Subject: 7.5 kW servo motor with holding brake

We supply drive packages to machine builders, who bolt the motors into their own machines. Many of their axes are vertical and must not drop when the power goes. For these we need a 7.5 kW AC servo motor with a holding brake and an absolute encoder, 3,000 a year. It is a middle-priced product: it must perform first, but buyers do compare prices.

Our 400 V amplifier gives 28 A continuously and 75 A at peak. From that we need 48 N m at 1500 rpm, 119 N m at peak, and a top speed of 3000 rpm. Unpowered, the shaft should turn with no more than 1.5 N m of cogging, peak to peak. The shaft end must take 1764 N across and 588 N along. The brake must hold 72 N m without power and release on 24 V DC, even when that sags to 21.6 V. The encoder needs 17 bits and must keep its turn count on the amplifier's battery.

The machines fix the front: flange 180 mm square, pilot 114.3 mm, four 13.5 mm holes on a 200 mm circle for M12 bolts put in from the motor's side; shaft 42 h6 × 110 mm, key 12 × 8 × 90, M16 end thread. Our cables end in MIL-DTL-5015 plugs: 32-17 for power, 10SL-3 for the brake, 20-29 for the encoder. All must plug in from above.

There is room for 430 mm behind the flange face and 170 mm above the shaft's axis, plugs off, and nothing may be wider than the flange. The motor may weigh 50 kg and is lifted by hoist.

It works in coolant spray at up to 40 °C, with no air or water supply for cooling. It must be sealed to IP67 with plugs on, except at the shaft, which enters a closed housing. We expect 20,000 running hours. A worn brake must be replaceable without pulling the rotor.

The designer's answer:

**What the axis asks of the motor**

- Power: 48 N m × 157 rad/s = 7.5 kW.
- Side load: 1764 N acts at the shaft tip, 137.5 mm ahead of the front bearing's middle. With 295 mm between bearings, the front one carries 1764 × 432.5 / 295 = 2,590 N and the rear one 820 N.
- Heat: there is no fan, so winding losses must leave through the frame. I estimate 335 W of copper loss and a frame near 105 °C at rated torque, still to be tested. The stator's fit is chosen for that temperature.

**Decisions, from the air gap outward**

1. **Direct drive, with a long stack.** A smaller motor with a 3:1 gear would have to run at 9,000 rpm and would add backlash on a positioning axis. The rotor shaft is therefore the output. The flange limits the diameter, so torque comes from length: a 100 mm bore and a 180 mm stack need an average shear of 48 / (2π × 0.05² × 0.18) = 17 kPa. With the same winding, a 120 mm stack would need half as much current again, and so make 2.25 times the heat in each metre of wire.

2. **Twelve slots, one coil round each tooth.** A distributed winding has crossing end turns, which cost length and copper. These coil ends stand only about 11 mm beyond the plates of their formers. Each turn is eight 0.8 mm wires, 4.0 mm², so 25.4 A means 6.3 A/mm². I estimate 49 N m hot at that current.

3. **Eight poles in three staggered rings.** Straight magnets would cog. Each third of the rotor core takes the shaft key in a different notch, which turns its magnets 5° from the next ring, so plain magnets do the work of skewed ones. The estimate is 1 N m peak to peak. A 0.6 mm glass band holds the magnets: at 3000 rpm eight 59 g magnets at 46 mm radius load a 60 mm width of band to about 10 MPa. The running gap is (100 − 98.2) / 2 = 0.9 mm.

4. **An extruded aluminium frame.** It weighs 4.8 kg. The same frame in cast iron would weigh about 12.8 kg and take the motor to 53 kg, over the limit. Fifteen fins a side run along the extrusion. The section is a cross with 88 mm radius corners, which leaves the mounting bolts accessible from behind.

5. **The stator is held by shrinkage.** It is 0.25 mm larger than its 159.5 mm seat. At 105 °C the aluminium outgrows the steel by 159.5 × 85 × 12e-6 = 0.16 mm, which leaves 0.09 mm, or 0.06 mm with the bore at its upper limit. With at least 5 mm of frame wall that still presses with over 1 MPa, and at a friction of 0.15 holds more than 1,000 N m. At that temperature the torque doesn't ask for a pin.

6. **One fixed bearing, one floating.** The aluminium frame grows 295 × 85 × 12e-6 = 0.30 mm more than the shaft. Two fixed bearings would turn that into thrust. A 6309 in the flange locates the shaft; a 6306 slides in the rear bracket against a wave washer, with an O-ring round it against creep. With thrust, the washer's 200 N and, on a vertical axis, the rotor's weight, the 6309 sees about 3.2 kN. Against a catalogue rating near 53 kN that gives 50,000 h at 1500 rpm and 25,000 h at 3000.

7. **A C45 shaft.** The worst nominal bending is at the circlip groove, 42.5 mm in diameter: 1764 N × 125 mm / 7,540 mm³ = 29 MPa. Even three times that, for the sharp groove, is 87 MPa, well below the 250 MPa or so that C45 endures in rotating bending.

8. **The brake sits behind the rotor.** Ahead of it, a brake change would mean taking the motor off the machine. The magnet body surrounds the rear bearing's housing, which saves length. Twelve 155 N springs press on two faces: 12 × 155 × 2 × 0.45 × 0.057 m = 95 N m. The disc's spline clears 73.8 mm and the bearing is 72 mm, so the disc comes off over the bearing.

9. **The encoder has its own bearings and a sheet spring.** Fixed rigidly, it would fight the difference in growth between frame and shaft. The spring gives along and across but resists turning. The reading chip, which is not drawn, stands 0.3 mm from the code disc.

10. **No lead crosses the joint between frame and bracket.** Power enters a box on the frame, the brake's leads a box on the bracket, and the encoder's leads the rear cover. Encoder leads have a slack loop, so the cover lifts off far enough to unplug them.

**How each family is made at 3,000 a year**

- Frame: extruded, sawn and bored. Both end registers are finish-bored after the stator is shrunk in, because the shrinkage pulls them oval.
- Front flange: A356, sand-cast. Its 18 mm corners are thick for die casting, which tends to leave pores there.
- Rear bracket, encoder cover and both boxes: A380, die-cast with draft; seats, sealing faces and holes are machined.
- Laminations: stamped from 0.5 mm M400-50A. At 360 stator sheets a motor, that is over a million a year.
- Shaft: turned and milled, with its seats ground between centres.
- Brake plate, armature, disc and bearing retainer: laser-cut; the brake's parts are ground flat because its gap is only 0.2 mm.
- Slot insulation: die-cut film. Coil formers: moulded PPS-GF40.
- Bought: bearings, magnets, receptacles, seals, keys, code disc, eyebolts and screws.

**Closing the motor, and opening it again**

1. Line, wind and impregnate the stator. Heat the frame to 180 °C, which opens its seat by 0.59 mm, and slide the stator in from the rear. Finish-bore the registers.
2. Build and balance the rotor; add the brake hub and rear bearing. Clamp the front bearing in the flange, press it on the shaft and fit the circlip.
3. Guide the rotor in and bolt the flange on.
4. Screw the brake into the bracket. Feed it 24 V, so that its disc is free to find the spline, slide the bracket on and bolt it.
5. Fit the boxes, solder the leads, then fit and align the encoder and close its cover.
6. For a new brake disc, first lower a vertical axis onto a stop or prop it, because the brake comes off with the bracket and nothing else in the motor holds the load. Then remove cover, encoder and bracket. The rotor and both bearings stay. The shaft's tail must be held central meanwhile, or the magnets pull the rotor against the stator.

**Against the brief**

| Target | Verdict |
|---|---|
| 48 and 119 N m within 28 and 75 A | To be tested; estimated at 25.4 and 65 A |
| 3000 rpm | To be tested; the motor's own voltage is 48 / 25.4 × 314 / √3 = 343 V between lines, so little torque is left there |
| Cogging 1.5 N m | To be tested; estimate 1 |
| Shaft loads | Met by calculation, 87 MPa at the shaft's groove against about 250 |
| Brake 72 N m | Met by calculation, 95 |
| Vertical axis must not drop | Missed in an overheated motor: the stator's grip ends near 136 °C, and the pin is still lacking |
| Release at 21.6 V | To be tested |
| Encoder, 17 bits and turn count | To be tested once the chips that read and count are chosen; the model has neither |
| Flange, shaft and plugs | Met: 180 square, pilot 114.3, four 13.5 holes on 200; 42 h6 × 110, key 12 × 8 × 90, M16; 32-17, 10SL-3 and 20-29, all facing up |
| 430 mm behind the face | Met, 385 |
| 170 mm above the axis | Met, 150 |
| No wider than 180 mm | Met, 180 at the flange |
| 50 kg, lifted by hoist | Met, 45 kg on two 80 kg eyebolts |
| IP67 except at the shaft | To be tested; the screws of the encoder cover and of the brake's receptacle reach the inside and rely on thread lock, and need sealing rings if they leak. The MS3102A receptacles aren't a sealed class and must first be changed for one |
| 40 °C without forced cooling | To be tested |
| 20,000 h | Bearing fatigue met; grease life to be tested |
| Brake change with the rotor in place | Met |
| Middle price | Not costed |

One weak spot I don't accept: the stator's grip ends near 105 + 0.06 / (159.5 × 12e-6) = 136 °C, so in an overheated motor it could turn in the frame while the brake is open, and a vertical axis would fall. The need for an axis that can't drop is missed there. Before release, a sealed pin through the frame into the stack must be added to take the peak torque. Its size, its seal and the notch for it in the sheets have to be worked out. The model still lacks this pin.

Two more weak spots stay open, and the third I accept:
- The encoder's plug and socket are rated for 105 °C, close to the frame's own temperature. A pair rated for more must be chosen.
- The brake's coil only just lifts the springs once wear has opened the gap to 0.4 mm; the disc must be changed then. The pull at that gap has to be measured hot at 21.6 V, and a regular gap check written into the service instructions.
- Only the bearing's own seal closes the shaft end, though the flange has a seat for a lip seal. The brief exempts the shaft from IP67.

design.py (build123d, millimetres) builds the pieces and their assembly, and ends with product, the parts list, where each made piece names the folder of its shop programs. Its other words: bodies: what moves as one, the first standing still; joins: how the copies of a body hold; joints: a tree, each at 0 in the pose drawn; after: joints that move first; flexible: thin and springy; stops: copies that meet at the end of a range; springs: their two ends; cables: drawn only; order: each copy with the way it comes from, and how far; show: about six seconds of the product at work; stands: false if it is held, hung or bolted down; mounted: what a wall, door or bench holds; yearly: how many are made in a year; spec: the ratings, loads, sizes and flows of such a product; drives: what moves each axis; tools: tool points with their payload; tolerances: datums, sizes and fits that matter, by piece. Part 1 of 3:

FILE: design.py
"""AC servo motor, 7.5 kW, 400 V, 180 mm flange, with 24 V holding brake and 17-bit absolute encoder."""
import math
from functools import cache

from build123d import *


# Pieces on the motor's axis are built with z toward the rear and y up. A name that ends in _S is a station behind the flange face.
AXIS_Z = 90
STOCK, SAND_STOCK = 0.6, 2  # for machining, on die and sand castings
DRAFT, CORE_DRAFT, FIN_DRAFT, FLOOR_R = 1.5, 2, 1, 0.8
PITCH = {2.5: 0.45, 3: 0.5, 4: 0.7, 5: 0.8, 6: 1, 8: 1.25, 16: 2}
CLEAR = {2.5: 2.7, 3: 3.4, 4: 4.5, 5: 5.5, 6: 6.6, 8: 9}
GASKET_T, GASKET_GAP = 1, 0.8  # free and squeezed

# Frame
FRAME_S, FRAME_L, FRAME_BORE = 20, 264, 160
FRAME_LAND, REGISTER_L = 156, 8  # the stator stops on a land of the extruded bore
STATOR_SEAT = FRAME_BORE - 0.5  # leaves stock in the registers, which are finished once the stator is shrunk in
FRAME_HALF, FRAME_ARM, FRAME_R = 89, 55, 88  # a cross, with arcs between its arms
FIN_PITCH, FIN_TIP, FIN_FOOT = 7.7, 2.2, 3
FIN_ROOTS = (85, 84.5, 83, 82, 82, 85.5, 86)  # floors of the gaps, from the middle outward
RIB_PITCH, RIB_W, RIB_DEEP, RIB_COUNT = 2, 1.4, 0.6, 8  # fine grooves on top, ledges and arcs
STRIP_HALF, CHANNEL_W, CHANNEL_DEEP = 28.5, 3, 1.5  # smooth strip for the labels
BOLT_PCD, BOLT_ANGLE, BOLT_THREAD = 187, 31, 22  # four M8 at each end, in a pinwheel
SPIGOT_D, SPIGOT_L = FRAME_BORE - 0.01, 5  # centres the rotor in the stator
SEAL_CORD, SEAL_SEAT_D, SEAL_SEAT_DEEP = 2, 165.4, 1.5
EYES = ((113, -45, 75), (162, 45, 20))  # station, y, turn of the ring
EYE_THREAD, EYE_SPARE, EYE_SPOT_D = 17.5, 1.6, 18  # the core hole stops short of the bore
EYE_OUTER, EYE_INNER, EYE_H, EYE_COLLAR, EYE_SHANK = 32.6, 20, 33.3, 16, 15  # JIS B 1168 M8
LEAD_S, LEAD_HOLE = 259, 20  # way of the phase leads
GROMMET_D, GROMMET_BORE, GROMMET_RIM, GROMMET_DOWN, GROMMET_UP = LEAD_HOLE - 0.2, 16, 25, 11, 5
LABEL_T = 0.2
WARNING_S, WARNING_SIDE, WARNING_Y = 131, 66, -25
RATING_S, RATING_SIZE = 69, (38, 26)

# Front flange: 180 square, pilot 114.3, four 13.5 holes on a 200 circle
FLANGE, FLANGE_DIAGONAL, FLANGE_CORNER, FLANGE_T = 180, 230, 10, 18
MOUNT_PCD, MOUNT_HOLE = 200, 13.5
MOUNT_SPOT_D, MOUNT_SPOT_DEEP = 24.5, 1.5  # seats for M12 washers to ISO 7089
PILOT_D, PILOT_H, PILOT_RECESS = 114.3, 3.2, 1.2  # the ribbed face lies behind the shaft's shoulder, so that a hub runs clear
RELIEF_D, RELIEF_DEEP = 157, 0.5
PILOT_GROOVE_D, PILOT_GROOVE_W, PILOT_GROOVE_DEEP = 109, 2, 2.2
POCKET_COUNT, POCKET_IN, POCKET_OUT, POCKET_FLOOR, POCKET_RIB = 12, 70, 102, 3, 3
FLANGE_PARTING = POCKET_FLOOR  # of the sand mould
SHAFT_OPENING = 62  # seat for the optional lip seal
BOLT_SINK_D, BOLT_SINK_DEEP = 14, 10
FLANGE_WEB, FLANGE_ROOM_D, FLANGE_HUB_D = 6, 152, 111
FLANGE_RIBS, FLANGE_RIB_T, FLANGE_BOSS_D = 8, 6, 13

# Bearings: bore, outside, width
FRONT_BEARING, FRONT_BEARING_S = (45, 100, 25), 12  # 6309
REAR_BEARING, REAR_BEARING_S = (30, 72, 19), 310  # 6306
ENCODER_BEARING = (15, 24, 5)  # 6802
ENCODER_SHIM = (24, 20, 0.3)  # parts the outer rings, so that the pair can be preloaded back to back
ENCODER_SPAN = ENCODER_BEARING[2] + ENCODER_SHIM[2]
SHOULDER_D, SHOULDER_S = 88, 8  # room in front of the front bearing
RETAINER_S = FRONT_BEARING_S + FRONT_BEARING[2]
RETAINER_D, RETAINER_T, RETAINER_PCD, RETAINER_THREAD = 128, 4, 114, 13
FLANGE_HUB_END = RETAINER_S - 0.2  # the retainer bears on the outer ring alone
WAVE_OUT, WAVE_IN, WAVE_T, WAVE_H, WAVE_PRESS = 71.5, 62, 1, 3, 0.2  # its room, and what it presses into the bearing
CREEP_CORD, CREEP_GROOVE_D, CREEP_GROOVE_W, CREEP_GROOVE_AT = 2, 75.2, 2.65, 8  # an O-ring keeps the floating rear ring from creeping

# Stator: 12 slots, one coil a tooth
STACK_S, STACK_L, SHEET_T = 62, 180, 0.5
SHEETS = round(STACK_L / SHEET_T)
STATOR_D, STATOR_BORE = STATOR_SEAT + 0.25, 100  # shrunk into the frame at 180 C; at 105 C it is still 0.07 tight, and holds 2400 N m
SLOTS, TOOTH_W, SLOT_MOUTH, SLOT_IN, SLOT_OUT, SLOT_R = 12, 15, 3, 53, 71, 1
HALF_SLOT = math.radians(180 / SLOTS)
LINER_T, LINER_OVER, LINER_LIP = 0.4, 2, 4
FORMER_D, FORMER_BORE, FORMER_T, FORMER_H, FORMER_WALL, FORMER_RIM = 154, 101, 3, 13, 2, 150
COIL_PLAY, COIL_PARTING, COIL_CORNER = 0.25, 0.3, 2
WEDGE_W, WEDGE_FACE, PHASE_SHEET_T, PHASE_SHEET_OVER = 10, SLOT_IN + 2 * LINER_T, 0.5, 8

# Rotor: 8 poles
POLES, CORE_AF, CORE_BORE = 8, 87, 55
CORE_RIB, CORE_HOLE_D, CORE_HOLE_PCD, CORE_KEY_L = 0.8, 8, 73, 140  # ribs locate the magnets; holes lighten the core
MAGNET_D, MAGNET_W, MAGNETS_A_ROW, BAND_T = 97, 32, 3, 0.6
MAGNET_L, MAGNET_PLAY, MAGNET_EDGE = STACK_L / MAGNETS_A_ROW, 0.1, 0.3
PACK_SHEETS = round(MAGNET_L / SHEET_T)
SKEW = 360 / math.lcm(SLOTS, POLES) / MAGNETS_A_ROW  # from one ring of magnets to the next; it leaves 1 N m of cogging, peak to peak
PACK_TURNS = [k * (3 * 360 / POLES - SKEW) for k in (-1, 0, 1)]  # each pack takes the key in another of its three notches
BALANCE_D, BALANCE_T = 96, 5
ROTOR_TURN = 130

# Shaft: 42 h6 x 110, key 12 x 8 x 90 to DIN 6885, end tap M16 x 32
SHAFT_OUT, SHAFT_D, SHAFT_USABLE, END_THREAD = 113, 42, 110, 32
KEY_W, KEY_H, KEYWAY_DEEP, KEY_L, KEY_FROM_END = 12, 8, 5, 90, 5
KEYWAY_W, KEYWAY_RISE = KEY_W - 0.03, 3.3  # P9 in the shaft; depth in a hub
SHRINK, BEARING_FIT = 0.07, 0.01  # interference on the shaft
COLLAR_D, COLLAR_L, NECK_D = 62, 7, 50
HUB_S, HUB_L, HUB_BORE, HUB_KEY_L = 256, 28, 40, 25  # brake hub
TAIL_S, TAIL_D, TAIL_END, TAIL_NECK_S, TAIL_NECK_D, TAIL_THREAD = 340, 10, 351.5, 334, 16, 12
FRONT_CLIP = (42.5, 1.75, 4.7, 6.7)  # DIN 471 45: groove, thickness, width, lug
HUB_CLIP = (37.5, 1.75, 4.4, 6)  # DIN 471 40
CLIP_SLOT = 1.85

# Rear bracket
BRACKET_S, BRACKET_L, BRACKET_PLATE = FRAME_S + FRAME_L, 53, 5
BRACKET_D, BRACKET_END_D, BRACKET_BEVEL = 163, 150, 46
BRACKET_ROOM_D, BRACKET_FLOOR, BRACKET_PAD_D, BRACKET_OPENING = 152, 47, 116, 40
BLOCK_L, BLOCK_FROM, BLOCK_OUT = 44, 27, 88.5  # bolt blocks
BLOCK_WALL, BLOCK_BOSS_D, DECK_POCKET, POCKET_DRAFT = 3.2, 13, 21, 1.3
DECK_HALF, DECK_H, DECK_L = 44, 87, BLOCK_L  # seat of the brake box
BRACKET_FINS, BRACKET_FIN_TOP, BRACKET_FIN_T, BRACKET_FIN_BEVEL = 10, 2.5 * FIN_PITCH, 3.4, 35
RING_D, RING_BORE, RING_H = 73, 59, 3.5  # pilot of the cover and seat of the encoder spring
DECK_WINDOW = (37, 34)  # way of the brake leads

# Brake: 12 springs of 155 N on two faces at a mean radius of 57. The lining's static friction is 0.45 or more, so it holds 95 N m for a rating of 72.
# Hot and at 21.6 V the coil pulls 3500 N across the new gap, and still lifts the springs when wear has doubled it.
BRAKE_D, BRAKE_BORE, BRAKE_L, BRAKE_GAP = 146, 82, 42, 0.2
BRAKE_S = BRACKET_S + BRACKET_FLOOR - BRAKE_L
BRAKE_COIL_IN, BRAKE_COIL_OUT, BRAKE_COIL_DEEP, BRAKE_COIL_SUNK, LEAD_SLOT_W = 100, 124, 34, 1, 6
BRAKE_PCD, BRAKE_POSTS, BRAKE_SCREWS, BRAKE_ANGLE, BRAKE_THREAD = 135, 6, 3, 30, 11
SEALING_RING = (10, 6.2, 1)  # DIN 7603 A, under the heads of the brake's screws
SPRING_D, SPRING_WIRE, SPRING_COILS, SPRING_FREE, SPRING_POCKET_D, SPRING_POCKET_DEEP = 8.4, 1.6, 9, 28.8, 8.8, 22
SPRING_L = SPRING_POCKET_DEEP + BRAKE_GAP
SPRING_ANGLES = [120 * k / BRAKE_POSTS for k in range(3 * BRAKE_POSTS) if k % 3]  # two between each pair of posts
ARMATURE_T, PLATE_T, PLATE_BORE, DISC_T, DISC_D, LINING_T, LINING_BORE = 7.6, 5.6, 90, 3.6, 124, 2, 104
SPACER_D, SPACER_BORE, NOTCH_W = 9, 5.2, 9.6
SPACER_L = BRAKE_GAP + ARMATURE_T + DISC_T + 2 * LINING_T
ARMATURE_S, PLATE_S = BRAKE_S - BRAKE_GAP - ARMATURE_T, BRAKE_S - SPACER_L - PLATE_T
DISC_S = ARMATURE_S - LINING_T - DISC_T
SPLINE_MODULE, SPLINE_TEETH, SPLINE_PLAY = 1.5, 51, 0.15  # the disc passes over the rear bearing, so the brake comes off with the bracket
SPLINE_L, HUB_BOSS_D, HUB_KEYWAY_TO = 11, 58, HUB_BORE / 2 + KEYWAY_RISE

# Encoder cover
COVER_S, COVER_L, COVER_D, COVER_WALL = BRACKET_S + BRACKET_L, 48, 80, 3.5
COVER_FOOT, COVER_HALF, COVER_ARM, COVER_R = 7, 51, 32, 46
COVER_SCREWS = (54, 88)  # apart, across and up
COVER_FIN_PITCH, COVER_FIN_T, COVER_FIN_OUT, COVER_RIB_OUT, COVER_RIB_ANGLES = 8, 3.2, 46.5, 43, (30, 40, 50)
TOWER_W, TOWER_L, TOWER_H = 42, 46, 65
TOWER_ROOM, TOWER_POCKET, TOWER_POCKET_DEEP = 33, (36, 62), 7
COVER_SEAL_CORD, COVER_SEAL_D, COVER_SEAL_DEEP = 1.5, 77.2, 1.15

# Encoder, measured from the front of its body
LEAF_T, LEAF_HOLE, LEAF_RING, LEAF_PCD, LEAF_END = 0.6, 20, (58, 37.4), 66, 3
LINK_L, LINK_W, LINK_LUG, LINK_IN, LINK_OUT, LINK_SLOT = 12, 1, 3, 19.6, 27.5, 1
GLUE_PLAY = 0.03  # of the bonded bearings
ENCODER_S = COVER_S + RING_H + LEAF_T
ENCODER_D, ENCODER_BOSS_D, ENCODER_BOSS_L, ENCODER_BOSS_PCD = 58, 36, 4, 30
ENCODER_LIP, ENCODER_LIP_D, ENCODER_ROOM_D, ENCODER_FLOOR = 1.5, 22, 48, 12
CODE_DISC_Z, CODE_DISC_D, CODE_DISC_T, CODE_TRACK_R = 14, 42, 1, 17.6
READ_GAP, READER_H = 0.3, 0.9  # from the disc's tracks to the reading chip, and the chip's height under the board
ENCODER_L = CODE_DISC_Z + CODE_DISC_T + READ_GAP + READER_H
LAMP_D, LAMP_L, LAMP_SEAT, LAMP_SEAT_D = 6, 6.5, 5, 7.5
ENCODER_MAGNET = (10, 20, 5)
BOARD_D, BOARD_HOLE, BOARD_T, BOARD_PCD, BOARD_ANGLE, BOARD_THREAD = 60, 23, 1.6, 53, 30, 6
SOCKET_Y, SOCKET_WAYS, SOCKET_PITCH = 22, 7, 1.25  # JST GH
LAMP_PADS = (8, -20.7)
ENCODER_HUB_END = CODE_DISC_Z + CODE_DISC_T + ENCODER_MAGNET[2] + 0.5

# Boxes, built upright under their receptacles
BOX_H, BOX_TOP, BOX_BASE_W, BOX_FRONT, BOX_REAR, BOX_CORNER = 33, (59, 57.4), 59.2, 41, 34, 4
BOX_FOOT, BOX_FOOT_H = 1, 2.5  # rim round its base
BOX_ROOM, BOX_FLOOR, BOX_WALL, BOX_BOSS_D, BOX_SCREWS, BOX_THREAD = 51, 3, 2.8, 8, (22, 40), 7.5
BOX_CORES = ((13, 27, 0, 48), (20, 20, -23.3, 6.6), (20, 20, 23.3, 6.6))  # under the slopes and the bosses: height, inner x, y, width
EARTH, EARTH_PAD, EARTH_SEAT, EARTH_SPOT_D, EARTH_SPOT_DEEP = (17, -1), (17, 15), 4.5, 12, 0.3  # one screw clamps lug, box, washer and frame, all bare
EARTH_WASHER = (10, 5.3, 1)  # ISO 7089 M5, in the gasket under the earth screw
SHELL_WASHER, SHELL_WASHER_TEETH = (8, 4.3, 0.5), 11  # DIN 6798 A, pressed flat: its teeth earth the power receptacle's shell
STOP_WASHER = (9, 4.3, GASKET_GAP)  # ISO 7089 M4, in the gasket under each box screw
BRAKE_BOX, BRAKE_BOX_H, BRAKE_BOX_WALL, BRAKE_BOX_ROOF, BRAKE_BOX_SCREWS, BRAKE_BOX_HOLE = (39, 45), 17, 3, 5, (30, 36), 16
BOX_H0, BRAKE_BOX_H0 = FRAME_HALF + GASKET_GAP, DECK_H + GASKET_GAP

# Box receptacles to MIL-DTL-5015: station, underside and top above the axis, shell, flange, hole spacing, screw, pin, contacts
POWER = dict(s=248, base=BOX_H0 + BOX_H + GASKET_GAP, top=150, shell=50.8, bore=46, back=46, flange=57.2, t=3.2, holes=44.5, screw=4, pin=5.7, tpi=18,
             contacts=[(7.2, -7.2), (7.2, 7.2), (-7.2, -7.2), (-7.2, 7.2)])  # 32-17: U, V, W, earth
BRAKE = dict(s=305, base=BRAKE_BOX_H0 + BRAKE_BOX_H + GASKET_GAP, top=123, shell=15.9, bore=12, back=15, flange=25.4, t=2.4, holes=18.3, screw=3, pin=1.6, tpi=24,
             contacts=[(1.4, -2.4), (1.4, 2.4), (-2.8, 0)])  # 10SL-3
SIGNAL = dict(s=363, base=TOWER_H + GASKET_GAP, top=88, shell=31.8, bore=28, back=29, flange=38.1, t=3, holes=29.4, screw=3, pin=1.6, tpi=18,
              contacts=[(r * math.cos(2 * math.pi * k / n), r * math.sin(2 * math.pi * k / n)) for r, n in ((9.5, 11), (4.8, 5), (0, 1)) for k in range(n)])  # 20-29
RECEPTACLE_BACK, INSERT_TOP, CUP_L, PIN_SUNK = 8, 6, 5, 4

UP, DOWN = (Align.CENTER, Align.CENTER, Align.MIN), (Align.CENTER, Align.CENTER, Align.MAX)
FLIP = (180, 0, 0)


def polar(radius, degrees):
    return radius * math.cos(math.radians(degrees)), radius * math.sin(math.radians(degrees))


def ring_of(diameter, count, start=0):
    return [polar(diameter / 2, start + 360 * k / count) for k in range(count)]


def corners_of(length, width):
    return [(a * length / 2, b * width / 2) for a, b in ((1, 1), (-1, 1), (-1, -1), (1, -1))]


def lean(depth, degrees=CORE_DRAFT):
    """What a diameter loses to draft over this depth."""
    return 2 * depth * math.tan(math.radians(degrees))


def chamfered(profile):
    """Corners (diameter, z) of a turned profile; a third number is a chamfer there."""
    out = []
    for k, (d, z, *size) in enumerate(profile):
        for other in (profile[k - 1], profile[(k + 1) % len(profile)]) if size else ():
            share = size[0] / math.hypot((other[0] - d) / 2, other[1] - z)
            out.append((d + (other[0] - d) * share, z + (other[1] - z) * share))
        out += [] if size else [(d, z)]
    return out


def outline(points):
    """A sketch through corners (x, y), given in order either way round; a third number rounds that corner."""
    with BuildSketch() as sketch:
        Polygon(*[p[:2] for p in points], align=None)
        for radius in sorted({p[2] for p in points if len(p) > 2}):
            spots = [p for p in points if p[2:] == (radius,)]
            fillet([v for v in sketch.vertices() if any(math.hypot(v.X - p[0], v.Y - p[1]) < 1e-5 for p in spots)], radius)
    return sketch.sketch


def half(profile):
    """Half section of a turned profile, for a revolve about z."""
    return Plane.XZ * outline([(d / 2, z) for d, z in chamfered(profile)])


def cast_half(profile):
    """The same for a casting: a third number rounds that corner."""
    return Plane.XZ * outline([(d / 2, *rest) for d, *rest in profile])


def annulus(outside, bore, z=0):
    with BuildSketch(Plane.XY.offset(z)) as sketch:
        Circle(outside / 2)
        Circle(bore / 2, mode=Mode.SUBTRACT)
    return sketch.sketch


def cross(reach, arm, radius, z):
    """Outline of the frame and of what bolts to it."""
    with BuildSketch(Plane.XY.offset(z)) as sketch:
        RectangleRounded(2 * reach, 2 * arm, 2)
        RectangleRounded(2 * arm, 2 * reach, 2)
        Circle(radius)
    return sketch.sketch


def core_depth(size, thread, spare=3):
    return thread + spare * PITCH[size]


def drilled(diameter, depth):
    Cylinder(diameter / 2, depth, align=DOWN, mode=Mode.SUBTRACT)


def tapped(size, thread, spare=3):
    """A blind tapped hole at each current location."""
    drilled(size, thread)
    drilled(size - PITCH[size], core_depth(size, thread, spare))


def on_rear(z, spots):
    return Locations(*[(x, y, z) for x, y in spots])


def on_front(z, spots):
    return Locations(*[Location((x, y, z), FLIP) for x, y in spots])


def on_top(height, spots):
    """Spots (x, z) on a face that looks up."""
    return Locations(*[Location((x, height, z), (-90, 0, 0)) for x, z in spots])


BOLTS = ring_of(BOLT_PCD, 4, BOLT_ANGLE)
MOUNTS = ring_of(MOUNT_PCD, 4, 45)
RETAINER_HOLES = ring_of(RETAINER_PCD, 4, 45)
BRAKE_HOLES, POST_HOLES = ring_of(BRAKE_PCD, BRAKE_SCREWS, BRAKE_ANGLE), ring_of(BRAKE_PCD, BRAKE_POSTS)
SPRING_SPOTS = [polar(BRAKE_PCD / 2, a) for a in SPRING_ANGLES]
COVER_HOLES = corners_of(*COVER_SCREWS)
LEAF_HOLES, BOSS_HOLES = ring_of(LEAF_PCD, 2), ring_of(ENCODER_BOSS_PCD, 2, 45)
BOARD_HOLES = ring_of(BOARD_PCD, 3, BOARD_ANGLE)
BOX_HOLES, BRAKE_BOX_HOLES = corners_of(*BOX_SCREWS), corners_of(*BRAKE_BOX_SCREWS)
BOX_LEAD = (POWER["s"] - LEAD_S, 0)
EYE_SPOTS = [(-y, s - FRAME_S) for s, y, _ in EYES]
DECK_Z, TOWER_Z = BRAKE["s"] - BRACKET_S, SIGNAL["s"] - COVER_S


def flange_holes(kind):
    return corners_of(kind["holes"], kind["holes"])


def seen_from_axis(spots, z):
    """Spots (x, y) of an upright piece as (x, z) of the piece under it."""
    return [(-y, z - x) for x, y in spots]


# ---------------------------------------------------------------- housing

def frame_corners():
    """The extruded section: fins on the sides, fine grooves on ledges, arcs and top. The underside is as the top"""
    vee = ((RIB_W / 2, 0), (0, RIB_DEEP), (-RIB_W / 2, 0))
    knee = math.sqrt(FRAME_R**2 - FRAME_ARM**2)
    quarter = []
    for k, root in enumerate(FIN_ROOTS):
        low, high = k * FIN_PITCH, (k + 1) * FIN_PITCH
        quarter += [(FRAME_HALF, low + FIN_TIP / 2, 0.8), (root, low + FIN_FOOT / 2, 1.5), (root, high - FIN_FOOT / 2, 1.5), (FRAME_HALF, high - FIN_TIP / 2, 0.8)]
    quarter += [(FRAME_HALF, FRAME_ARM, 0.8)]
    quarter += [(knee + RIB_PITCH * k + along, FRAME_ARM - deep) for k in range(RIB_COUNT, 0, -1) for along, deep in vee]
    quarter += [(knee, FRAME_ARM)]
    quarter += [polar(FRAME_R - deep, 45 + math.degrees((RIB_PITCH * (k - (RIB_COUNT - 1) / 2) - along) / FRAME_R)) for k in range(RIB_COUNT) for along, deep in vee]
    quarter += [(FRAME_ARM, knee, 1.5), (FRAME_ARM, FRAME_HALF, 1.5)]
    edge = STRIP_HALF + CHANNEL_W
    quarter += [(edge + RIB_PITCH * k + along, FRAME_HALF - deep) for k in range(RIB_COUNT, 0, -1) for along, deep in vee]
    quarter += [(edge, FRAME_HALF), (edge - 0.5, FRAME_HALF - CHANNEL_DEEP), (STRIP_HALF + 0.5, FRAME_HALF - CHANNEL_DEEP), (STRIP_HALF, FRAME_HALF)]
    upper = quarter + [(-x, *rest) for x, *rest in reversed(quarter)]
    return upper + [(-x, -y, *rest) for x, y, *rest in upper]


STACK_Z = STACK_S - FRAME_S
FRAME_MOUTH = [(SEAL_SEAT_D, 0), (SEAL_SEAT_D, SEAL_SEAT_DEEP), (FRAME_BORE, SEAL_SEAT_DEEP, 0.5)]
FRAME_FRONT = [*FRAME_MOUTH, (FRAME_BORE, REGISTER_L), (FRAME_LAND, REGISTER_L)]
FRAME_REAR = [(d, FRAME_L - z, *c) for d, z, *c in [*FRAME_MOUTH, (FRAME_BORE, REGISTER_L), (STATOR_SEAT, REGISTER_L)]]
FRAME_BOX_HOLES = seen_from_axis(BOX_HOLES, POWER["s"] - FRAME_S)
FRAME_EARTH, FRAME_LEAD = seen_from_axis([EARTH, BOX_LEAD], POWER["s"] - FRAME_S)
EARTH_SUNK = EARTH_WASHER[2] - GASKET_GAP
FRAME_WALL = 14  # depth of the holes through the top


def make_frame():
    with BuildPart() as frame:
        extrude(outline(frame_corners()), FRAME_L)
        revolve(half([(0, 0), *FRAME_FRONT, (FRAME_LAND, STACK_Z), (STATOR_SEAT, STACK_Z), *FRAME_REAR[::-1], (0, FRAME_L)]), Axis.Z, mode=Mode.SUBTRACT)
        for end in (on_front(0, BOLTS), on_rear(FRAME_L, BOLTS)):
            with end:
                tapped(8, BOLT_THREAD)
        with on_top(FRAME_HALF, EYE_SPOTS):
            drilled(EYE_SPOT_D, RIB_DEEP)
            tapped(8, EYE_THREAD, EYE_SPARE)
        for spots, diameter in ((FRAME_BOX_HOLES, 4), ([FRAME_EARTH], 5), ([FRAME_LEAD], LEAD_HOLE)):
            with on_top(FRAME_HALF, spots):
                drilled(diameter, FRAME_WALL)
        with on_top(FRAME_HALF, [FRAME_EARTH]):
            drilled(EARTH_SPOT_D, EARTH_SUNK)
    return frame.part


@cache
def flange_casting():
    stock = SAND_STOCK
    face, hub_end, rim_end, seat_d = -PILOT_H - stock, FLANGE_HUB_END + stock, FRAME_S + SPIGOT_L + stock, FRONT_BEARING[1] - 1.5 * stock
    hub_lean, rim_lean = lean(hub_end - FLANGE_WEB), lean(rim_end - FLANGE_WEB)
    with BuildPart() as flange:
        with BuildSketch(Plane.XY.offset(FLANGE_PARTING), mode=Mode.PRIVATE) as plate:
            Rectangle(FLANGE, FLANGE)
            Circle(FLANGE_DIAGONAL / 2, mode=Mode.INTERSECT)
            fillet(plate.vertices(), FLANGE_CORNER)
        for end in (-stock, FLANGE_T):
            extrude(plate.sketch, end - FLANGE_PARTING, taper=FIN_DRAFT)
        extrude(cross(FRAME_HALF, FRAME_ARM + 1, FRAME_R + 1, FLANGE_T), FRAME_S - FLANGE_T + stock, taper=DRAFT)
        revolve(half([(0, face), (PILOT_D + 2 * stock, face), (PILOT_D + 2.5 * stock, -stock), (SPIGOT_D + 2.5 * stock, FRAME_S + stock), (SPIGOT_D + 2 * stock, rim_end), (0, rim_end)]), Axis.Z)
        # room round the bearing hub, with ribs and bosses for the retainer
        revolve(half([(0, 0), (FLANGE_HUB_D + hub_lean, 0), (FLANGE_HUB_D + hub_lean, hub_end), (0, hub_end)]), Axis.Z)
        room = [(FLANGE_HUB_D + hub_lean, FLANGE_WEB, 3), (FLANGE_ROOM_D - rim_lean, FLANGE_WEB, 3), (FLANGE_ROOM_D - rim_lean + hub_lean, hub_end), (FLANGE_HUB_D, hub_end)]
        revolve(cast_half(room), Axis.Z, mode=Mode.SUBTRACT)
        with on_rear(FLANGE_WEB, RETAINER_HOLES):
            Cone((FLANGE_BOSS_D + hub_lean) / 2, FLANGE_BOSS_D / 2, hub_end - FLANGE_WEB, align=UP)
        with BuildSketch(Plane.XY.offset(FLANGE_WEB)):
            with PolarLocations((FLANGE_HUB_D + FLANGE_ROOM_D) / 4, FLANGE_RIBS):
                Rectangle((FLANGE_ROOM_D - FLANGE_HUB_D) / 2 + 4, FLANGE_RIB_T)
        extrude(amount=FRAME_S - FLANGE_WEB, taper=CORE_DRAFT)
        # ribbed recess in the pilot
        with BuildSketch(Plane.XY.offset(face)) as pockets:
            add(annulus(POCKET_OUT, POCKET_IN))
            with PolarLocations(POCKET_OUT / 2, POCKET_COUNT):
                Rectangle(POCKET_OUT / 2, POCKET_RIB, mode=Mode.SUBTRACT)
            fillet(pockets.vertices(), 3)
        extrude(amount=POCKET_FLOOR - face, taper=5, mode=Mode.SUBTRACT)
        opening, shoulder = SHAFT_OPENING - 1.5 * stock, FRONT_BEARING_S + stock
        bore = [(opening, face), (opening - lean(FLANGE_PARTING - face), FLANGE_PARTING), (opening, SHOULDER_S), (SHOULDER_D - 1, SHOULDER_S, 2), (SHOULDER_D, shoulder), (seat_d - lean(FRONT_BEARING[2], DRAFT), shoulder, 2), (seat_d, hub_end)]
        revolve(cast_half([(0, face), *bore, (0, hub_end)]), Axis.Z, mode=Mode.SUBTRACT)
    return flange.part


# Turned faces, from the axis outward or from the mouth inward
FLANGE_FRONT = [(0, PILOT_RECESS - PILOT_H), (PILOT_GROOVE_D, PILOT_RECESS - PILOT_H), (PILOT_GROOVE_D, -PILOT_H), (PILOT_D, -PILOT_H, 0.5), (PILOT_D, RELIEF_DEEP), (RELIEF_D, RELIEF_DEEP), (RELIEF_D, 0), (FLANGE_DIAGONAL + 2, 0)]
FLANGE_REAR = [(FLANGE_ROOM_D - 2, FRAME_S + SPIGOT_L), (SPIGOT_D, FRAME_S + SPIGOT_L, 0.8), (SPIGOT_D, FRAME_S), (FLANGE_DIAGONAL + 2, FRAME_S)]
FLANGE_BORE = [(RETAINER_D, FLANGE_HUB_END), (FRONT_BEARING[1], FLANGE_HUB_END, 0.8), (FRONT_BEARING[1], FRONT_BEARING_S), (SHOULDER_D - 2, FRONT_BEARING_S)]


def make_front_flange():
    with BuildPart() as flange:
        add(flange_casting())
        for faces, beyond in ((FLANGE_FRONT, -FRAME_S), (FLANGE_REAR, 2 * FRAME_S), (FLANGE_BORE, 2 * FRAME_S)):
            revolve(half([*faces, (faces[-1][0], beyond), (faces[0][0], beyond)]), Axis.Z, mode=Mode.SUBTRACT)
        extrude(annulus(PILOT_GROOVE_D + PILOT_GROOVE_W, PILOT_GROOVE_D - PILOT_GROOVE_W, -PILOT_H), PILOT_GROOVE_DEEP, mode=Mode.SUBTRACT)
        with on_rear(FRONT_BEARING_S, [(0, 0)]):
            drilled(SHAFT_OPENING, FRAME_S)
        with on_front(0, MOUNTS):
            drilled(MOUNT_HOLE, FRAME_S)
        with on_rear(FRAME_S, MOUNTS):
            drilled(MOUNT_SPOT_D, FRAME_S - FLANGE_T + MOUNT_SPOT_DEEP)
        with on_front(0, BOLTS):
            drilled(BOLT_SINK_D, BOLT_SINK_DEEP)
            drilled(CLEAR[8], FRAME_S)
        with on_rear(FLANGE_HUB_END, RETAINER_HOLES):
            tapped(5, RETAINER_THREAD)
    return flange.part


def make_bearing_retainer():
    with BuildPart() as retainer:
        extrude(annulus(RETAINER_D, SHOULDER_D), RETAINER_T)
        with on_front(0, RETAINER_HOLES):
            drilled(CLEAR[5], RETAINER_T)
    return retainer.part


BRACKET_HUB_Z = REAR_BEARING_S - BRACKET_S
BRACKET_SEAT_Z = BRACKET_HUB_Z + REAR_BEARING[2] + WAVE_H
BRACKET_HUB_D, CREEP_GROOVE_Z = BRAKE_BORE - 0.1, BRACKET_HUB_Z + CREEP_GROOVE_AT


def room_with_bosses(length, width, spots, boss_d, z):
    """The inside of a box, with a screw boss merged into each corner."""
    with BuildSketch(Plane.XY.offset(z)) as room:
        Rectangle(length, width)
        with Locations(*[(x + math.copysign(boss_d / 2, x), y + math.copysign(boss_d / 2, y)) for x, y in spots]):
            RectangleRounded(2 * boss_d, 2 * boss_d, boss_d / 2, mode=Mode.SUBTRACT)
    return room.sketch


def core_of(mouth, depth, draft):
    """A cored room with a rounded floor."""
    with BuildPart() as core:
        extrude(mouth, depth, taper=draft)
        fillet(core.faces().sort_by(Axis.Z)[-1 if depth > 0 else 0].edges(), FLOOR_R)
    return core.part


def slide_room(size, spots, top, depth, z):
    """A room with screw bosses, which a slide forms from above"""
    with BuildPart() as core:
        extrude(Location((0, top, z), (-90, 0, 0)) * room_with_bosses(*size, spots, 6, 0), -depth, taper=CORE_DRAFT)
    return core.part


def deck_core():
    return slide_room(DECK_WINDOW, corners_of(*BRAKE_BOX_SCREWS[::-1]), DECK_H + 1.5, DECK_H - FRAME_ARM - 10, DECK_Z)


def bracket_room():
    """Brake room with its pad, bearing hub and shaft opening"""
    front, hub, floor, seat_d = -SPIGOT_L - STOCK, BRACKET_HUB_Z - STOCK, BRACKET_FLOOR + 0.5, REAR_BEARING[1] - STOCK
    walls = [(BRACKET_ROOM_D, front), (BRACKET_ROOM_D - lean(floor - front, DRAFT), BRACKET_FLOOR - STOCK, 0.8), (BRACKET_PAD_D + 1, BRACKET_FLOOR - STOCK), (BRACKET_PAD_D, floor),
             (BRACKET_HUB_D + STOCK + lean(floor - hub, DRAFT), floor), (BRACKET_HUB_D + STOCK, hub), (seat_d, hub), (seat_d - lean(REAR_BEARING[2], DRAFT), BRACKET_SEAT_Z - STOCK, 1),
             (BRACKET_OPENING + 0.6, BRACKET_SEAT_Z - STOCK), (BRACKET_OPENING, BRACKET_L)]
    with BuildPart() as room:
        revolve(cast_half([(0, front), *walls, (0, BRACKET_L)]), Axis.Z)
    return room.part


def block_pockets():
    """Bolt blocks and deck are cored from the rear"""
    with BuildSketch(Plane.XY.offset(BLOCK_L + 5)) as pockets:
        with PolarLocations(0, 4):
            with Locations((FRAME_ARM, BLOCK_FROM + BLOCK_WALL)):
                Rectangle(BLOCK_OUT - BLOCK_WALL - FRAME_ARM, FRAME_ARM - BLOCK_FROM - 2 * BLOCK_WALL, align=Align.MIN)
        with Locations(*[(side * (DECK_POCKET + DECK_HALF - BLOCK_WALL) / 2, FRAME_ARM) for side in (-1, 1)]):
            Rectangle(DECK_HALF - BLOCK_WALL - DECK_POCKET, BLOCK_OUT - BLOCK_WALL - FRAME_ARM, align=(Align.CENTER, Align.MIN))
        Circle(BRACKET_D / 2 - 0.8, mode=Mode.SUBTRACT)
        with Locations(*BOLTS):
            Circle(BLOCK_BOSS_D / 2, mode=Mode.SUBTRACT)
        fillet(pockets.vertices(), 1.5)
    return pockets.sketch


@cache
def bracket_casting():
    front, rear = -SPIGOT_L - STOCK, BRACKET_L + STOCK
    with BuildPart() as fins:
        with BuildSketch(Plane.XY.offset(BRACKET_PLATE)):
            with Locations(*[(0, BRACKET_FIN_TOP - k * FIN_PITCH) for k in range(BRACKET_FINS)]):
                Rectangle(FRAME_HALF - 0.5, BRACKET_FIN_T, align=(Align.MIN, Align.CENTER))
        extrude(amount=BRACKET_L - BRACKET_PLATE, taper=FIN_DRAFT)
        revolve(half([(BRACKET_END_D - 4, 0), (2 * FRAME_R, 0), (2 * FRAME_R - lean(BRACKET_FIN_BEVEL, DRAFT), BRACKET_FIN_BEVEL), (BRACKET_END_D, BRACKET_L - 1), (BRACKET_END_D - 4, BRACKET_L - 1)]), Axis.Z, mode=Mode.INTERSECT)
    with BuildPart() as bracket:
        extrude(cross(FRAME_HALF, FRAME_ARM + 0.5, FRAME_R + 0.5, -STOCK), BRACKET_PLATE + STOCK, taper=DRAFT)
        revolve(cast_half([(0, front), (SPIGOT_D + STOCK, front), (SPIGOT_D + 2 * STOCK, 0), (BRACKET_D, 0), (BRACKET_D - lean(BRACKET_BEVEL, FIN_DRAFT), BRACKET_BEVEL, 4), (BRACKET_END_D, rear),
                           (RING_D + 2 * STOCK, rear), (RING_D + STOCK, rear + RING_H), (RING_BORE + 0.5, rear + RING_H), (RING_BORE, BRACKET_L, 1), (0, BRACKET_L)]), Axis.Z)
        with PolarLocations(0, 2):
            add(fins.part)
        with BuildSketch(Plane.XY.offset(BRACKET_PLATE)):  # bolt blocks
            with PolarLocations(0, 4):
                with Locations((FRAME_ARM, BLOCK_FROM)):
                    RectangleRounded(BLOCK_OUT - FRAME_ARM, FRAME_ARM - BLOCK_FROM, 2, align=Align.MIN)
        extrude(amount=BLOCK_L - BRACKET_PLATE, taper=FIN_DRAFT)
        with BuildSketch(Plane.XY.offset(BRACKET_PLATE)):  # deck
            with Locations((0, FRAME_ARM)):
                RectangleRounded(2 * DECK_HALF, DECK_H + 1 - FRAME_ARM, 2, align=(Align.CENTER, Align.MIN))
        extrude(amount=DECK_L - BRACKET_PLATE, taper=FIN_DRAFT)
        extrude(block_pockets(), BRACKET_PLATE - BLOCK_L - 5, taper=POCKET_DRAFT, mode=Mode.SUBTRACT)
        with on_rear(-STOCK, BOLTS):
            Cone(CLEAR[8] / 2 - 1.2, CLEAR[8] / 2 - 0.3, BLOCK_L + STOCK, align=UP, mode=Mode.SUBTRACT)
        add(bracket_room(), mode=Mode.SUBTRACT)
        add(deck_core(), mode=Mode.SUBTRACT)
    return bracket.part


BRACKET_FRONT = [(BRACKET_ROOM_D - 2, -SPIGOT_L), (SPIGOT_D, -SPIGOT_L, 0.8), (SPIGOT_D, 0), (FLANGE_DIAGONAL, 0)]
BRACKET_REAR = [(RING_BORE - 2, BRACKET_L + RING_H), (RING_D - 0.05, BRACKET_L + RING_H, 0.5), (RING_D - 0.05, BRACKET_L), (BRACKET_END_D + 4, BRACKET_L)]
BRACKET_BORE = [(BRAKE_BORE + 4, BRACKET_HUB_Z), (REAR_BEARING[1], BRACKET_HUB_Z, 0.8), (REAR_BEARING[1], BRACKET_SEAT_Z), (BRACKET_OPENING - 2, BRACKET_SEAT_Z)]
BRACKET_MILLED = [(BRACKET_HUB_D - 1, BRACKET_HUB_Z), (BRACKET_HUB_D, BRACKET_HUB_Z + 0.5), (BRACKET_HUB_D, BRACKET_FLOOR), (BRAKE_D + 1, BRACKET_FLOOR)]
DECK_HOLES, DECK_THREAD, LEAF_THREAD = seen_from_axis(BRAKE_BOX_HOLES, DECK_Z), 8.5, 6
LEAF_SPARE = 1.6  # the core hole stops short of the wave washer's seat


def make_rear_bracket():
    with BuildPart() as bracket:
        add(bracket_casting())
        revolve(half([*BRACKET_FRONT, (BRACKET_FRONT[-1][0], -10), (BRACKET_FRONT[0][0], -10)]), Axis.Z, mode=Mode.SUBTRACT)
        revolve(half([*BRACKET_REAR, (BRACKET_REAR[-1][0], 60), (BRACKET_REAR[0][0], 60)]), Axis.Z, mode=Mode.SUBTRACT)
        revolve(half([*BRACKET_BORE, (BRACKET_BORE[-1][0], 20), (BRACKET_BORE[0][0], 20)]), Axis.Z, mode=Mode.SUBTRACT)
        revolve(half([*BRACKET_MILLED, (BRAKE_D + 1, BRACKET_HUB_Z)]), Axis.Z, mode=Mode.SUBTRACT)
        extrude(annulus(CREEP_GROOVE_D, BRACKET_OPENING, CREEP_GROOVE_Z), CREEP_GROOVE_W, mode=Mode.SUBTRACT)
        with Locations((0, DECK_H, 0)):  # the whole top is milled flat for the gasket
            Box(FLANGE, 5, 2 * BRACKET_L, align=(Align.CENTER, Align.MIN, Align.CENTER), mode=Mode.SUBTRACT)
        with on_rear(BLOCK_L, BOLTS):
            drilled(CLEAR[8], BLOCK_L)
        for spots, diameter in ((BRAKE_HOLES, CLEAR[6]), (COVER_HOLES, 4)):
            with on_rear(BRACKET_L, spots):
                drilled(diameter, BRACKET_L - BRACKET_FLOOR)
        with on_rear(BRACKET_L + RING_H, LEAF_HOLES):
            tapped(3, LEAF_THREAD, LEAF_SPARE)
        with on_top(DECK_H, DECK_HOLES):
            tapped(3, DECK_THREAD)
    return bracket.part


def tower_core():
    return slide_room((TOWER_ROOM, TOWER_ROOM), flange_holes(SIGNAL), TOWER_H + 1.5, TOWER_H - COVER_D / 4, TOWER_Z)


def cover_room():
    depth = COVER_L - COVER_WALL
    with BuildPart() as room:
        revolve(cast_half([(0, -STOCK), (RING_D - STOCK, -STOCK), (RING_D - STOCK - lean(depth, DRAFT), depth, 2), (0, depth)]), Axis.Z)
    return room.part


@cache
def cover_casting():
    with BuildPart() as cover:
        extrude(cross(COVER_HALF, COVER_ARM, COVER_R, -STOCK), COVER_FOOT + STOCK, taper=DRAFT)
        revolve(cast_half([(0, 0), (COVER_D, 0), (COVER_D - lean(COVER_L, FIN_DRAFT), COVER_L, 2), (0, COVER_L)]), Axis.Z)
        with BuildSketch(Plane.XY.offset(COVER_FOOT)):
            with PolarLocations(0, 3, 180, 270):  # fins on both sides and below
                with Locations(*[(COVER_D / 3, k * COVER_FIN_PITCH) for k in range(-2, 3)]):
                    RectangleRounded(COVER_FIN_OUT - COVER_D / 3, COVER_FIN_T, 1.2, align=(Align.MIN, Align.CENTER))
            for turn in [*COVER_RIB_ANGLES, *[180 - a for a in COVER_RIB_ANGLES], 220, 230, 310, 320]:
                with PolarLocations(COVER_D / 2.5, 1, turn):
                    RectangleRounded(COVER_RIB_OUT - COVER_D / 2.5, COVER_FIN_T, 1.2, align=(Align.MIN, Align.CENTER))
        extrude(amount=COVER_L - COVER_FOOT - 2, taper=FIN_DRAFT)
        with BuildSketch(Plane.XY.offset(-STOCK)):  # tower for the receptacle
            RectangleRounded(TOWER_W, TOWER_H + 1.2, 1.5, align=(Align.CENTER, Align.MIN))
        extrude(amount=TOWER_L + STOCK, taper=FIN_DRAFT)
        with BuildSketch(Plane.XY.offset(-STOCK), mode=Mode.PRIVATE) as pocket:
            Rectangle(*TOWER_POCKET, align=(Align.CENTER, Align.MIN))
            Circle(COVER_SEAL_D / 2 + 2, mode=Mode.SUBTRACT)
            fillet(pocket.vertices(), 1.5)
        add(core_of(pocket.sketch, TOWER_POCKET_DEEP + STOCK, 3), mode=Mode.SUBTRACT)
        add(cover_room(), mode=Mode.SUBTRACT)
        add(tower_core(), mode=Mode.SUBTRACT)
    return cover.part


COVER_MOUTH = [(COVER_SEAL_D, 0), (COVER_SEAL_D, COVER_SEAL_DEEP), (RING_D, COVER_SEAL_DEEP, 0.3), (RING_D, RING_H + 4), (RING_D - 2, RING_H + 5)]
TOWER_HOLES, TOWER_THREAD = seen_from_axis(flange_holes(SIGNAL), TOWER_Z), 7.5


def make_encoder_cover():
    with BuildPart() as cover:
        add(cover_casting())
        revolve(half([(0, -5), (FLANGE, -5), (FLANGE, 0), *COVER_MOUTH, (0, COVER_MOUTH[-1][1])]), Axis.Z, mode=Mode.SUBTRACT)
        with Locations((0, TOWER_H, 0)):
            Box(COVER_D, 5, 2 * COVER_L, align=(Align.CENTER, Align.MIN, Align.CENTER), mode=Mode.SUBTRACT)
        with on_rear(COVER_FOOT, COVER_HOLES):
            drilled(CLEAR[4], COVER_FOOT)
        with on_top(TOWER_H, TOWER_HOLES):
            tapped(3, TOWER_THREAD)
    return cover.part


def box_core(end, high, inner, y, width):
    """A pocket in the underside of the terminal box that follows the slope at this end"""
    with BuildPart() as core:
        for z in (-STOCK, high):
            share, draft = (z + STOCK) / (BOX_H + 2 * STOCK), lean(z + STOCK) / 2
            outer = abs(end) * (1 - share) + BOX_TOP[0] / 2 * share - BOX_WALL
            with BuildSketch(Plane.XY.offset(z)):
                with Locations((math.copysign((inner + draft + outer) / 2, end), y)):
                    RectangleRounded(outer - inner - draft, width - 2 * draft, FLOOR_R)
        loft(ruled=True)
    return core.part


@cache
def terminal_box_casting():
    with BuildPart() as box:
        with BuildSketch(Plane.XY.offset(-STOCK)):
            with Locations(((BOX_FRONT - BOX_REAR) / 2, 0)):
                RectangleRounded(BOX_FRONT + BOX_REAR, BOX_BASE_W, BOX_CORNER)
        with BuildSketch(Plane.XY.offset(BOX_H + STOCK)):
            RectangleRounded(*BOX_TOP, BOX_CORNER)
        loft()
        with BuildSketch(Plane.XY.offset(-STOCK)):
            with Locations(((BOX_FRONT - BOX_REAR) / 2, 0)):
                RectangleRounded(BOX_FRONT + BOX_REAR + 2 * BOX_FOOT, BOX_BASE_W + 2 * BOX_FOOT, BOX_CORNER + BOX_FOOT)
        extrude(amount=BOX_FOOT_H + STOCK, taper=CORE_DRAFT)
        add(core_of(room_with_bosses(BOX_ROOM, BOX_ROOM, flange_holes(POWER), BOX_BOSS_D, BOX_H + STOCK), BOX_FLOOR - BOX_H - STOCK, CORE_DRAFT), mode=Mode.SUBTRACT)
        add([box_core(end, *sizes) for end in (BOX_FRONT, -BOX_REAR) for sizes in BOX_CORES], mode=Mode.SUBTRACT)
        with on_rear(BOX_H + STOCK, flange_holes(POWER)):
            Cone(1.25, 1.5, BOX_THREAD, align=DOWN, mode=Mode.SUBTRACT)
        with on_rear(-STOCK, [BOX_LEAD]):
            Cone(LEAD_HOLE / 2, LEAD_HOLE / 2 + 0.2, BOX_FLOOR + STOCK, align=UP, mode=Mode.SUBTRACT)
        with BuildSketch(Plane.XY.offset(BOX_FLOOR)):  # pad of the earth lug
            with Locations((EARTH[0] - EARTH_PAD[1] / 2, EARTH[1])):
                RectangleRounded(*EARTH_PAD, 2, align=(Align.MIN, Align.CENTER))
        extrude(amount=EARTH_SEAT + EARTH_SPOT_DEEP - BOX_FLOOR, taper=5)
    return box.part


def make_terminal_box():
    with BuildPart() as box:
        add(terminal_box_casting())
        Box(FLANGE, FLANGE, BOX_H, align=UP, mode=Mode.INTERSECT)
        with on_rear(BOX_H, flange_holes(POWER)):
            tapped(4, BOX_THREAD)
        with on_rear(BOX_FLOOR, BOX_HOLES):
            drilled(CLEAR[4], BOX_FLOOR)
        with on_rear(EARTH_SEAT + EARTH_SPOT_DEEP, [EARTH]):
            drilled(EARTH_SPOT_D, EARTH_SPOT_DEEP)
            drilled(CLEAR[5], BOX_H)
    return box.part


BRAKE_BOX_ROOM = [size - 2 * BRAKE_BOX_WALL for size in BRAKE_BOX]


@cache
def brake_box_casting():
    with BuildPart() as box:
        with BuildSketch(Plane.XY.offset(-STOCK)):
            RectangleRounded(*BRAKE_BOX, BOX_CORNER)
        extrude(amount=BRAKE_BOX_H + STOCK, taper=DRAFT)
        add(core_of(room_with_bosses(*BRAKE_BOX_ROOM, BRAKE_BOX_HOLES, 6, -STOCK), BRAKE_BOX_H - BRAKE_BOX_ROOF + STOCK, 3), mode=Mode.SUBTRACT)
    return box.part


def make_brake_box():
    with BuildPart() as box:
        add(brake_box_casting())
        Box(FLANGE, FLANGE, BRAKE_BOX_H, align=UP, mode=Mode.INTERSECT)
        with on_rear(BRAKE_BOX_H, BRAKE_BOX_HOLES):
            drilled(CLEAR[3], BRAKE_BOX_H)
        for spots, diameter in ((flange_holes(BRAKE), 3), ([(0, 0)], BRAKE_BOX_HOLE)):
            with on_rear(BRAKE_BOX_H, spots):
                drilled(diameter, BRAKE_BOX_ROOF)
    return box.part


BOX_GASKET_HOLES = [*[(*p, STOP_WASHER[0] + 0.5) for p in BOX_HOLES], (*EARTH, EARTH_WASHER[0] + 0.5), (*BOX_LEAD, GROMMET_RIM + 1)]
BOX_GASKET = [(BOX_FRONT, STRIP_HALF, BOX_CORNER), (-BOX_REAR, STRIP_HALF, BOX_CORNER), (-BOX_REAR, -STRIP_HALF, BOX_CORNER), (BOX_FRONT, -STRIP_HALF, BOX_CORNER)]
BRAKE_GASKET_HOLES = [*[(*p, 3.2) for p in BRAKE_BOX_HOLES], (0, 0, BRAKE_BOX_SCREWS[0])]
BRAKE_GASKET = [(*p, BOX_CORNER) for p in corners_of(BRAKE_BOX[0] + 0.5, BRAKE_BOX[1] + 0.5)]
WARNING_LABEL = [(-WARNING_SIDE / 2, 0, 2), (WARNING_SIDE / 2, 0, 2), (0, WARNING_SIDE * math.sin(math.radians(60)), 2)]
RATING_LABEL = [(*p, 1) for p in corners_of(*RATING_SIZE)]


def die_cut(corners, holes, thickness):
    with BuildPart() as piece:
        extrude(outline(corners), thickness)
        for x, y, diameter in holes:
            with on_front(0, [(x, y)]):
                drilled(diameter, thickness)
    return piece.part


def make_terminal_box_gasket():
    return die_cut(BOX_GASKET, BOX_GASKET_HOLES, GASKET_T)


def make_brake_box_gasket():
    return die_cut(BRAKE_GASKET, BRAKE_GASKET_HOLES, GASKET_T)


def make_lead_grommet():
    """Lines the hole through frame and box floor; its rim is clamped between them"""
    up, down = lean(GROMMET_UP, FIN_DRAFT), lean(GROMMET_DOWN, FIN_DRAFT)
    with BuildPart() as grommet:
        revolve(cast_half([(GROMMET_BORE, 0), (GROMMET_BORE + down, -GROMMET_DOWN, 1), (GROMMET_D - down, -GROMMET_DOWN, 0.4), (GROMMET_D, 0), (GROMMET_RIM, 0), (GROMMET_RIM, GASKET_T),
                           (GROMMET_D, GASKET_T), (GROMMET_D - up, GROMMET_UP, 0.4), (GROMMET_BORE + up, GROMMET_UP, 1)]), Axis.Z)
    return grommet.part


def make_warning_label():
    return die_cut(WARNING_LABEL, [], LABEL_T)


def make_rating_label():
    return die_cut(RATING_LABEL, [], LABEL_T)

# ---------------------------------------------------------------- stator

def slot_half(radius):
    """Half the width of a slot between parallel teeth, this far along its middle."""
    return (radius * math.sin(HALF_SLOT) - TOOTH_W / 2) / math.cos(HALF_SLOT)


def slot_corners():
    """The slot that lies on +x, with its mouth."""
    side = [(STATOR_BORE / 2 - 1, SLOT_MOUTH / 2), (SLOT_IN, SLOT_MOUTH / 2), (SLOT_IN, slot_half(SLOT_IN), SLOT_R), (SLOT_OUT, slot_half(SLOT_OUT), SLOT_R)]
    return [(x, -y, *r) for x, y, *r in side] + side[::-1]


SLOT_START = 180 / SLOTS


def slotted(outside, bore):
    slot = outline(slot_corners())
    with BuildSketch() as sketch:
        add(annulus(outside, bore))
        with PolarLocations(0, SLOTS, SLOT_START):
            add(slot, mode=Mode.SUBTRACT)
    return sketch.sketch


def make_stator_lamination():
    with BuildPart() as sheet:
        extrude(slotted(STATOR_D, STATOR_BORE), SHEET_T)
    return sheet.part


def liner_corners(inset):
    """One face of the folded liner, from lip to lip."""
    x0, x1, side = SLOT_IN + inset, SLOT_OUT - inset, inset / math.cos(HALF_SLOT)
    upper = [(x1, slot_half(x1) - side, SLOT_R - inset), (x0, slot_half(x0) - side, SLOT_R - inset), (x0, slot_half(SLOT_IN) - LINER_LIP)]
    return [(x, -y, *r) for x, y, *r in reversed(upper)] + upper


def make_slot_liner():
    with BuildPart() as liner:
        extrude(outline(liner_corners(0) + liner_corners(LINER_T)[::-1]), STACK_L + 2 * LINER_OVER)
    return liner.part


WEDGE = corners_of(WEDGE_W, STACK_L + 2 * FORMER_T)
PHASE_SHEET = [(x, side * (STACK_L / 2 + PHASE_SHEET_OVER)) for x, side in ((SLOT_OUT - LINER_T, 1), (WEDGE_FACE, 1), (WEDGE_FACE, -1), (SLOT_OUT - LINER_T, -1))]


def make_slot_wedge():
    """Lies on the liner's lips and shuts the slot's mouth."""
    return die_cut(WEDGE, [], LINER_T)


def make_phase_sheet():
    """Parts the two phases that share a slot."""
    return die_cut(PHASE_SHEET, [], PHASE_SHEET_T)


def make_coil_former():
    """Insulates the end of the stack; its rim keeps the coil ends off the frame."""
    draft, bore = lean(FORMER_H - FORMER_T, FIN_DRAFT), FORMER_RIM - 2 * FORMER_WALL
    with BuildPart() as former:
        extrude(slotted(FORMER_D, FORMER_BORE), FORMER_T)
        revolve(half([(bore, FORMER_T), (FORMER_RIM, FORMER_T), (FORMER_RIM - draft, FORMER_H), (bore + draft, FORMER_H)]), Axis.Z)
    return former.part


COIL_IN, COIL_OUT = WEDGE_FACE + COIL_PLAY, SLOT_OUT - LINER_T - COIL_PLAY  # along the middle of a slot


def coil_build(radius):
    """Thickness of a coil's side, this far along its tooth."""
    return radius * math.tan(HALF_SLOT) - COIL_PARTING - TOOTH_W / 2 - LINER_T


def make_coil():
    """16 turns of eight 0.8 mm wires, wound on a form and drawn in through the slots' mouths by an inserter, then laced.
    Packed square they fill 70% of the lined slot. It lies round the tooth on +x, drawn as one solid"""
    width, length = TOOTH_W + 2 * LINER_T, STACK_L + 2 * FORMER_T
    with BuildPart() as coil:
        for radius in (STATOR_BORE / 2, COIL_OUT):
            with BuildSketch(Plane.YZ.offset(radius)):
                RectangleRounded(width + 2 * coil_build(radius), length + 2 * coil_build(radius), coil_build(radius) + COIL_CORNER)
        loft()
        with BuildSketch(Plane.YZ):
            RectangleRounded(width, length, LINER_T)
        extrude(amount=SLOT_OUT, mode=Mode.SUBTRACT)
        with BuildSketch():  # between the wedges and the floors of its two slots
            Polygon((COIL_IN / math.cos(HALF_SLOT), 0), polar(COIL_IN, -SLOT_START), polar(COIL_OUT, -SLOT_START),
                    (COIL_OUT / math.cos(HALF_SLOT), 0), polar(COIL_OUT, SLOT_START), polar(COIL_IN, SLOT_START), align=None)
        extrude(amount=STACK_L, both=True, mode=Mode.INTERSECT)
    return coil.part


# ---------------------------------------------------------------- rotor

COLLAR_S = STACK_S - BALANCE_T - COLLAR_L
CORE_END = STACK_S + STACK_L + BALANCE_T
JOURNAL_D, REAR_JOURNAL_D, CORE_SEAT_D, HUB_SEAT_D = FRONT_BEARING[0] + BEARING_FIT, REAR_BEARING[0] + BEARING_FIT, CORE_BORE + SHRINK, HUB_BORE - 0.02
SHAFT_FRONT = [(0, -SHAFT_OUT), (SHAFT_D, -SHAFT_OUT, 1), (SHAFT_D, SHAFT_USABLE - SHAFT_OUT), (JOURNAL_D, SHAFT_USABLE - SHAFT_OUT, 0.5), (JOURNAL_D, RETAINER_S),
               (CORE_BORE, RETAINER_S, 0.5), (CORE_BORE, COLLAR_S), (COLLAR_D, COLLAR_S, 0.5), (COLLAR_D, COLLAR_S + COLLAR_L)]
SHAFT_REAR = [(0, TAIL_END), (TAIL_D - 0.02, TAIL_END, 0.5), (TAIL_D - 0.02, TAIL_S), (TAIL_NECK_D, TAIL_S, 0.3), (TAIL_NECK_D, TAIL_NECK_S), (REAR_JOURNAL_D, TAIL_NECK_S, 1),
              (REAR_JOURNAL_D, REAR_BEARING_S), (HUB_SEAT_D, REAR_BEARING_S, 0.5), (HUB_SEAT_D, HUB_S), (NECK_D, HUB_S, 0.5), (NECK_D, CORE_END + 2), (CORE_SEAT_D, CORE_END + 2, 1),
              (CORE_SEAT_D, COLLAR_S + COLLAR_L), (COLLAR_D, COLLAR_S + COLLAR_L)]
CLIP_GROOVES = ((FRONT_CLIP[0], FRONT_BEARING_S - CLIP_SLOT), (HUB_CLIP[0], HUB_S + HUB_L))  # diameter, front flank
KEYWAYS = ((SHAFT_D, KEY_FROM_END + KEY_L / 2 - SHAFT_OUT, KEY_L), (HUB_BORE, HUB_S + HUB_L / 2, HUB_KEY_L), (CORE_BORE, STACK_S + STACK_L / 2, CORE_KEY_L))  # shaft, middle, length
CENTRES = ((16, END_THREAD, 18), (4, TAIL_THREAD, 5))  # end taps: size, thread, mouth of the 60 degree centre


def centre_depth(size, mouth):
    return (mouth - size + PITCH[size]) / 2 / math.tan(math.radians(30))


def make_shaft():
    with BuildPart() as shaft:
        revolve(half(SHAFT_FRONT + SHAFT_REAR[-2::-1]), Axis.Z)
        for diameter, z in CLIP_GROOVES:
            extrude(annulus(COLLAR_D, diameter, z), CLIP_SLOT, mode=Mode.SUBTRACT)
        for diameter, z, length in KEYWAYS:
            with BuildSketch(Plane.XZ.offset(KEYWAY_DEEP - diameter / 2)):
                with Locations((0, z)):
                    SlotOverall(length, KEYWAY_W, rotation=90)
            extrude(amount=-KEY_H, mode=Mode.SUBTRACT)
        for end, (size, thread, mouth) in zip((on_front(-SHAFT_OUT, [(0, 0)]), on_rear(TAIL_END, [(0, 0)])), CENTRES):
            with end:
                tapped(size, thread)
                Cone((size - PITCH[size]) / 2, mouth / 2, centre_depth(size, mouth), align=DOWN, mode=Mode.SUBTRACT)
    return shaft.part


def turned(corners, degrees):
    c, s = polar(1, degrees)
    return [(c * x - s * y, s * x + c * y, *r) for x, y, *r in corners]


SEAT_HALF = MAGNET_W / 2 + MAGNET_PLAY
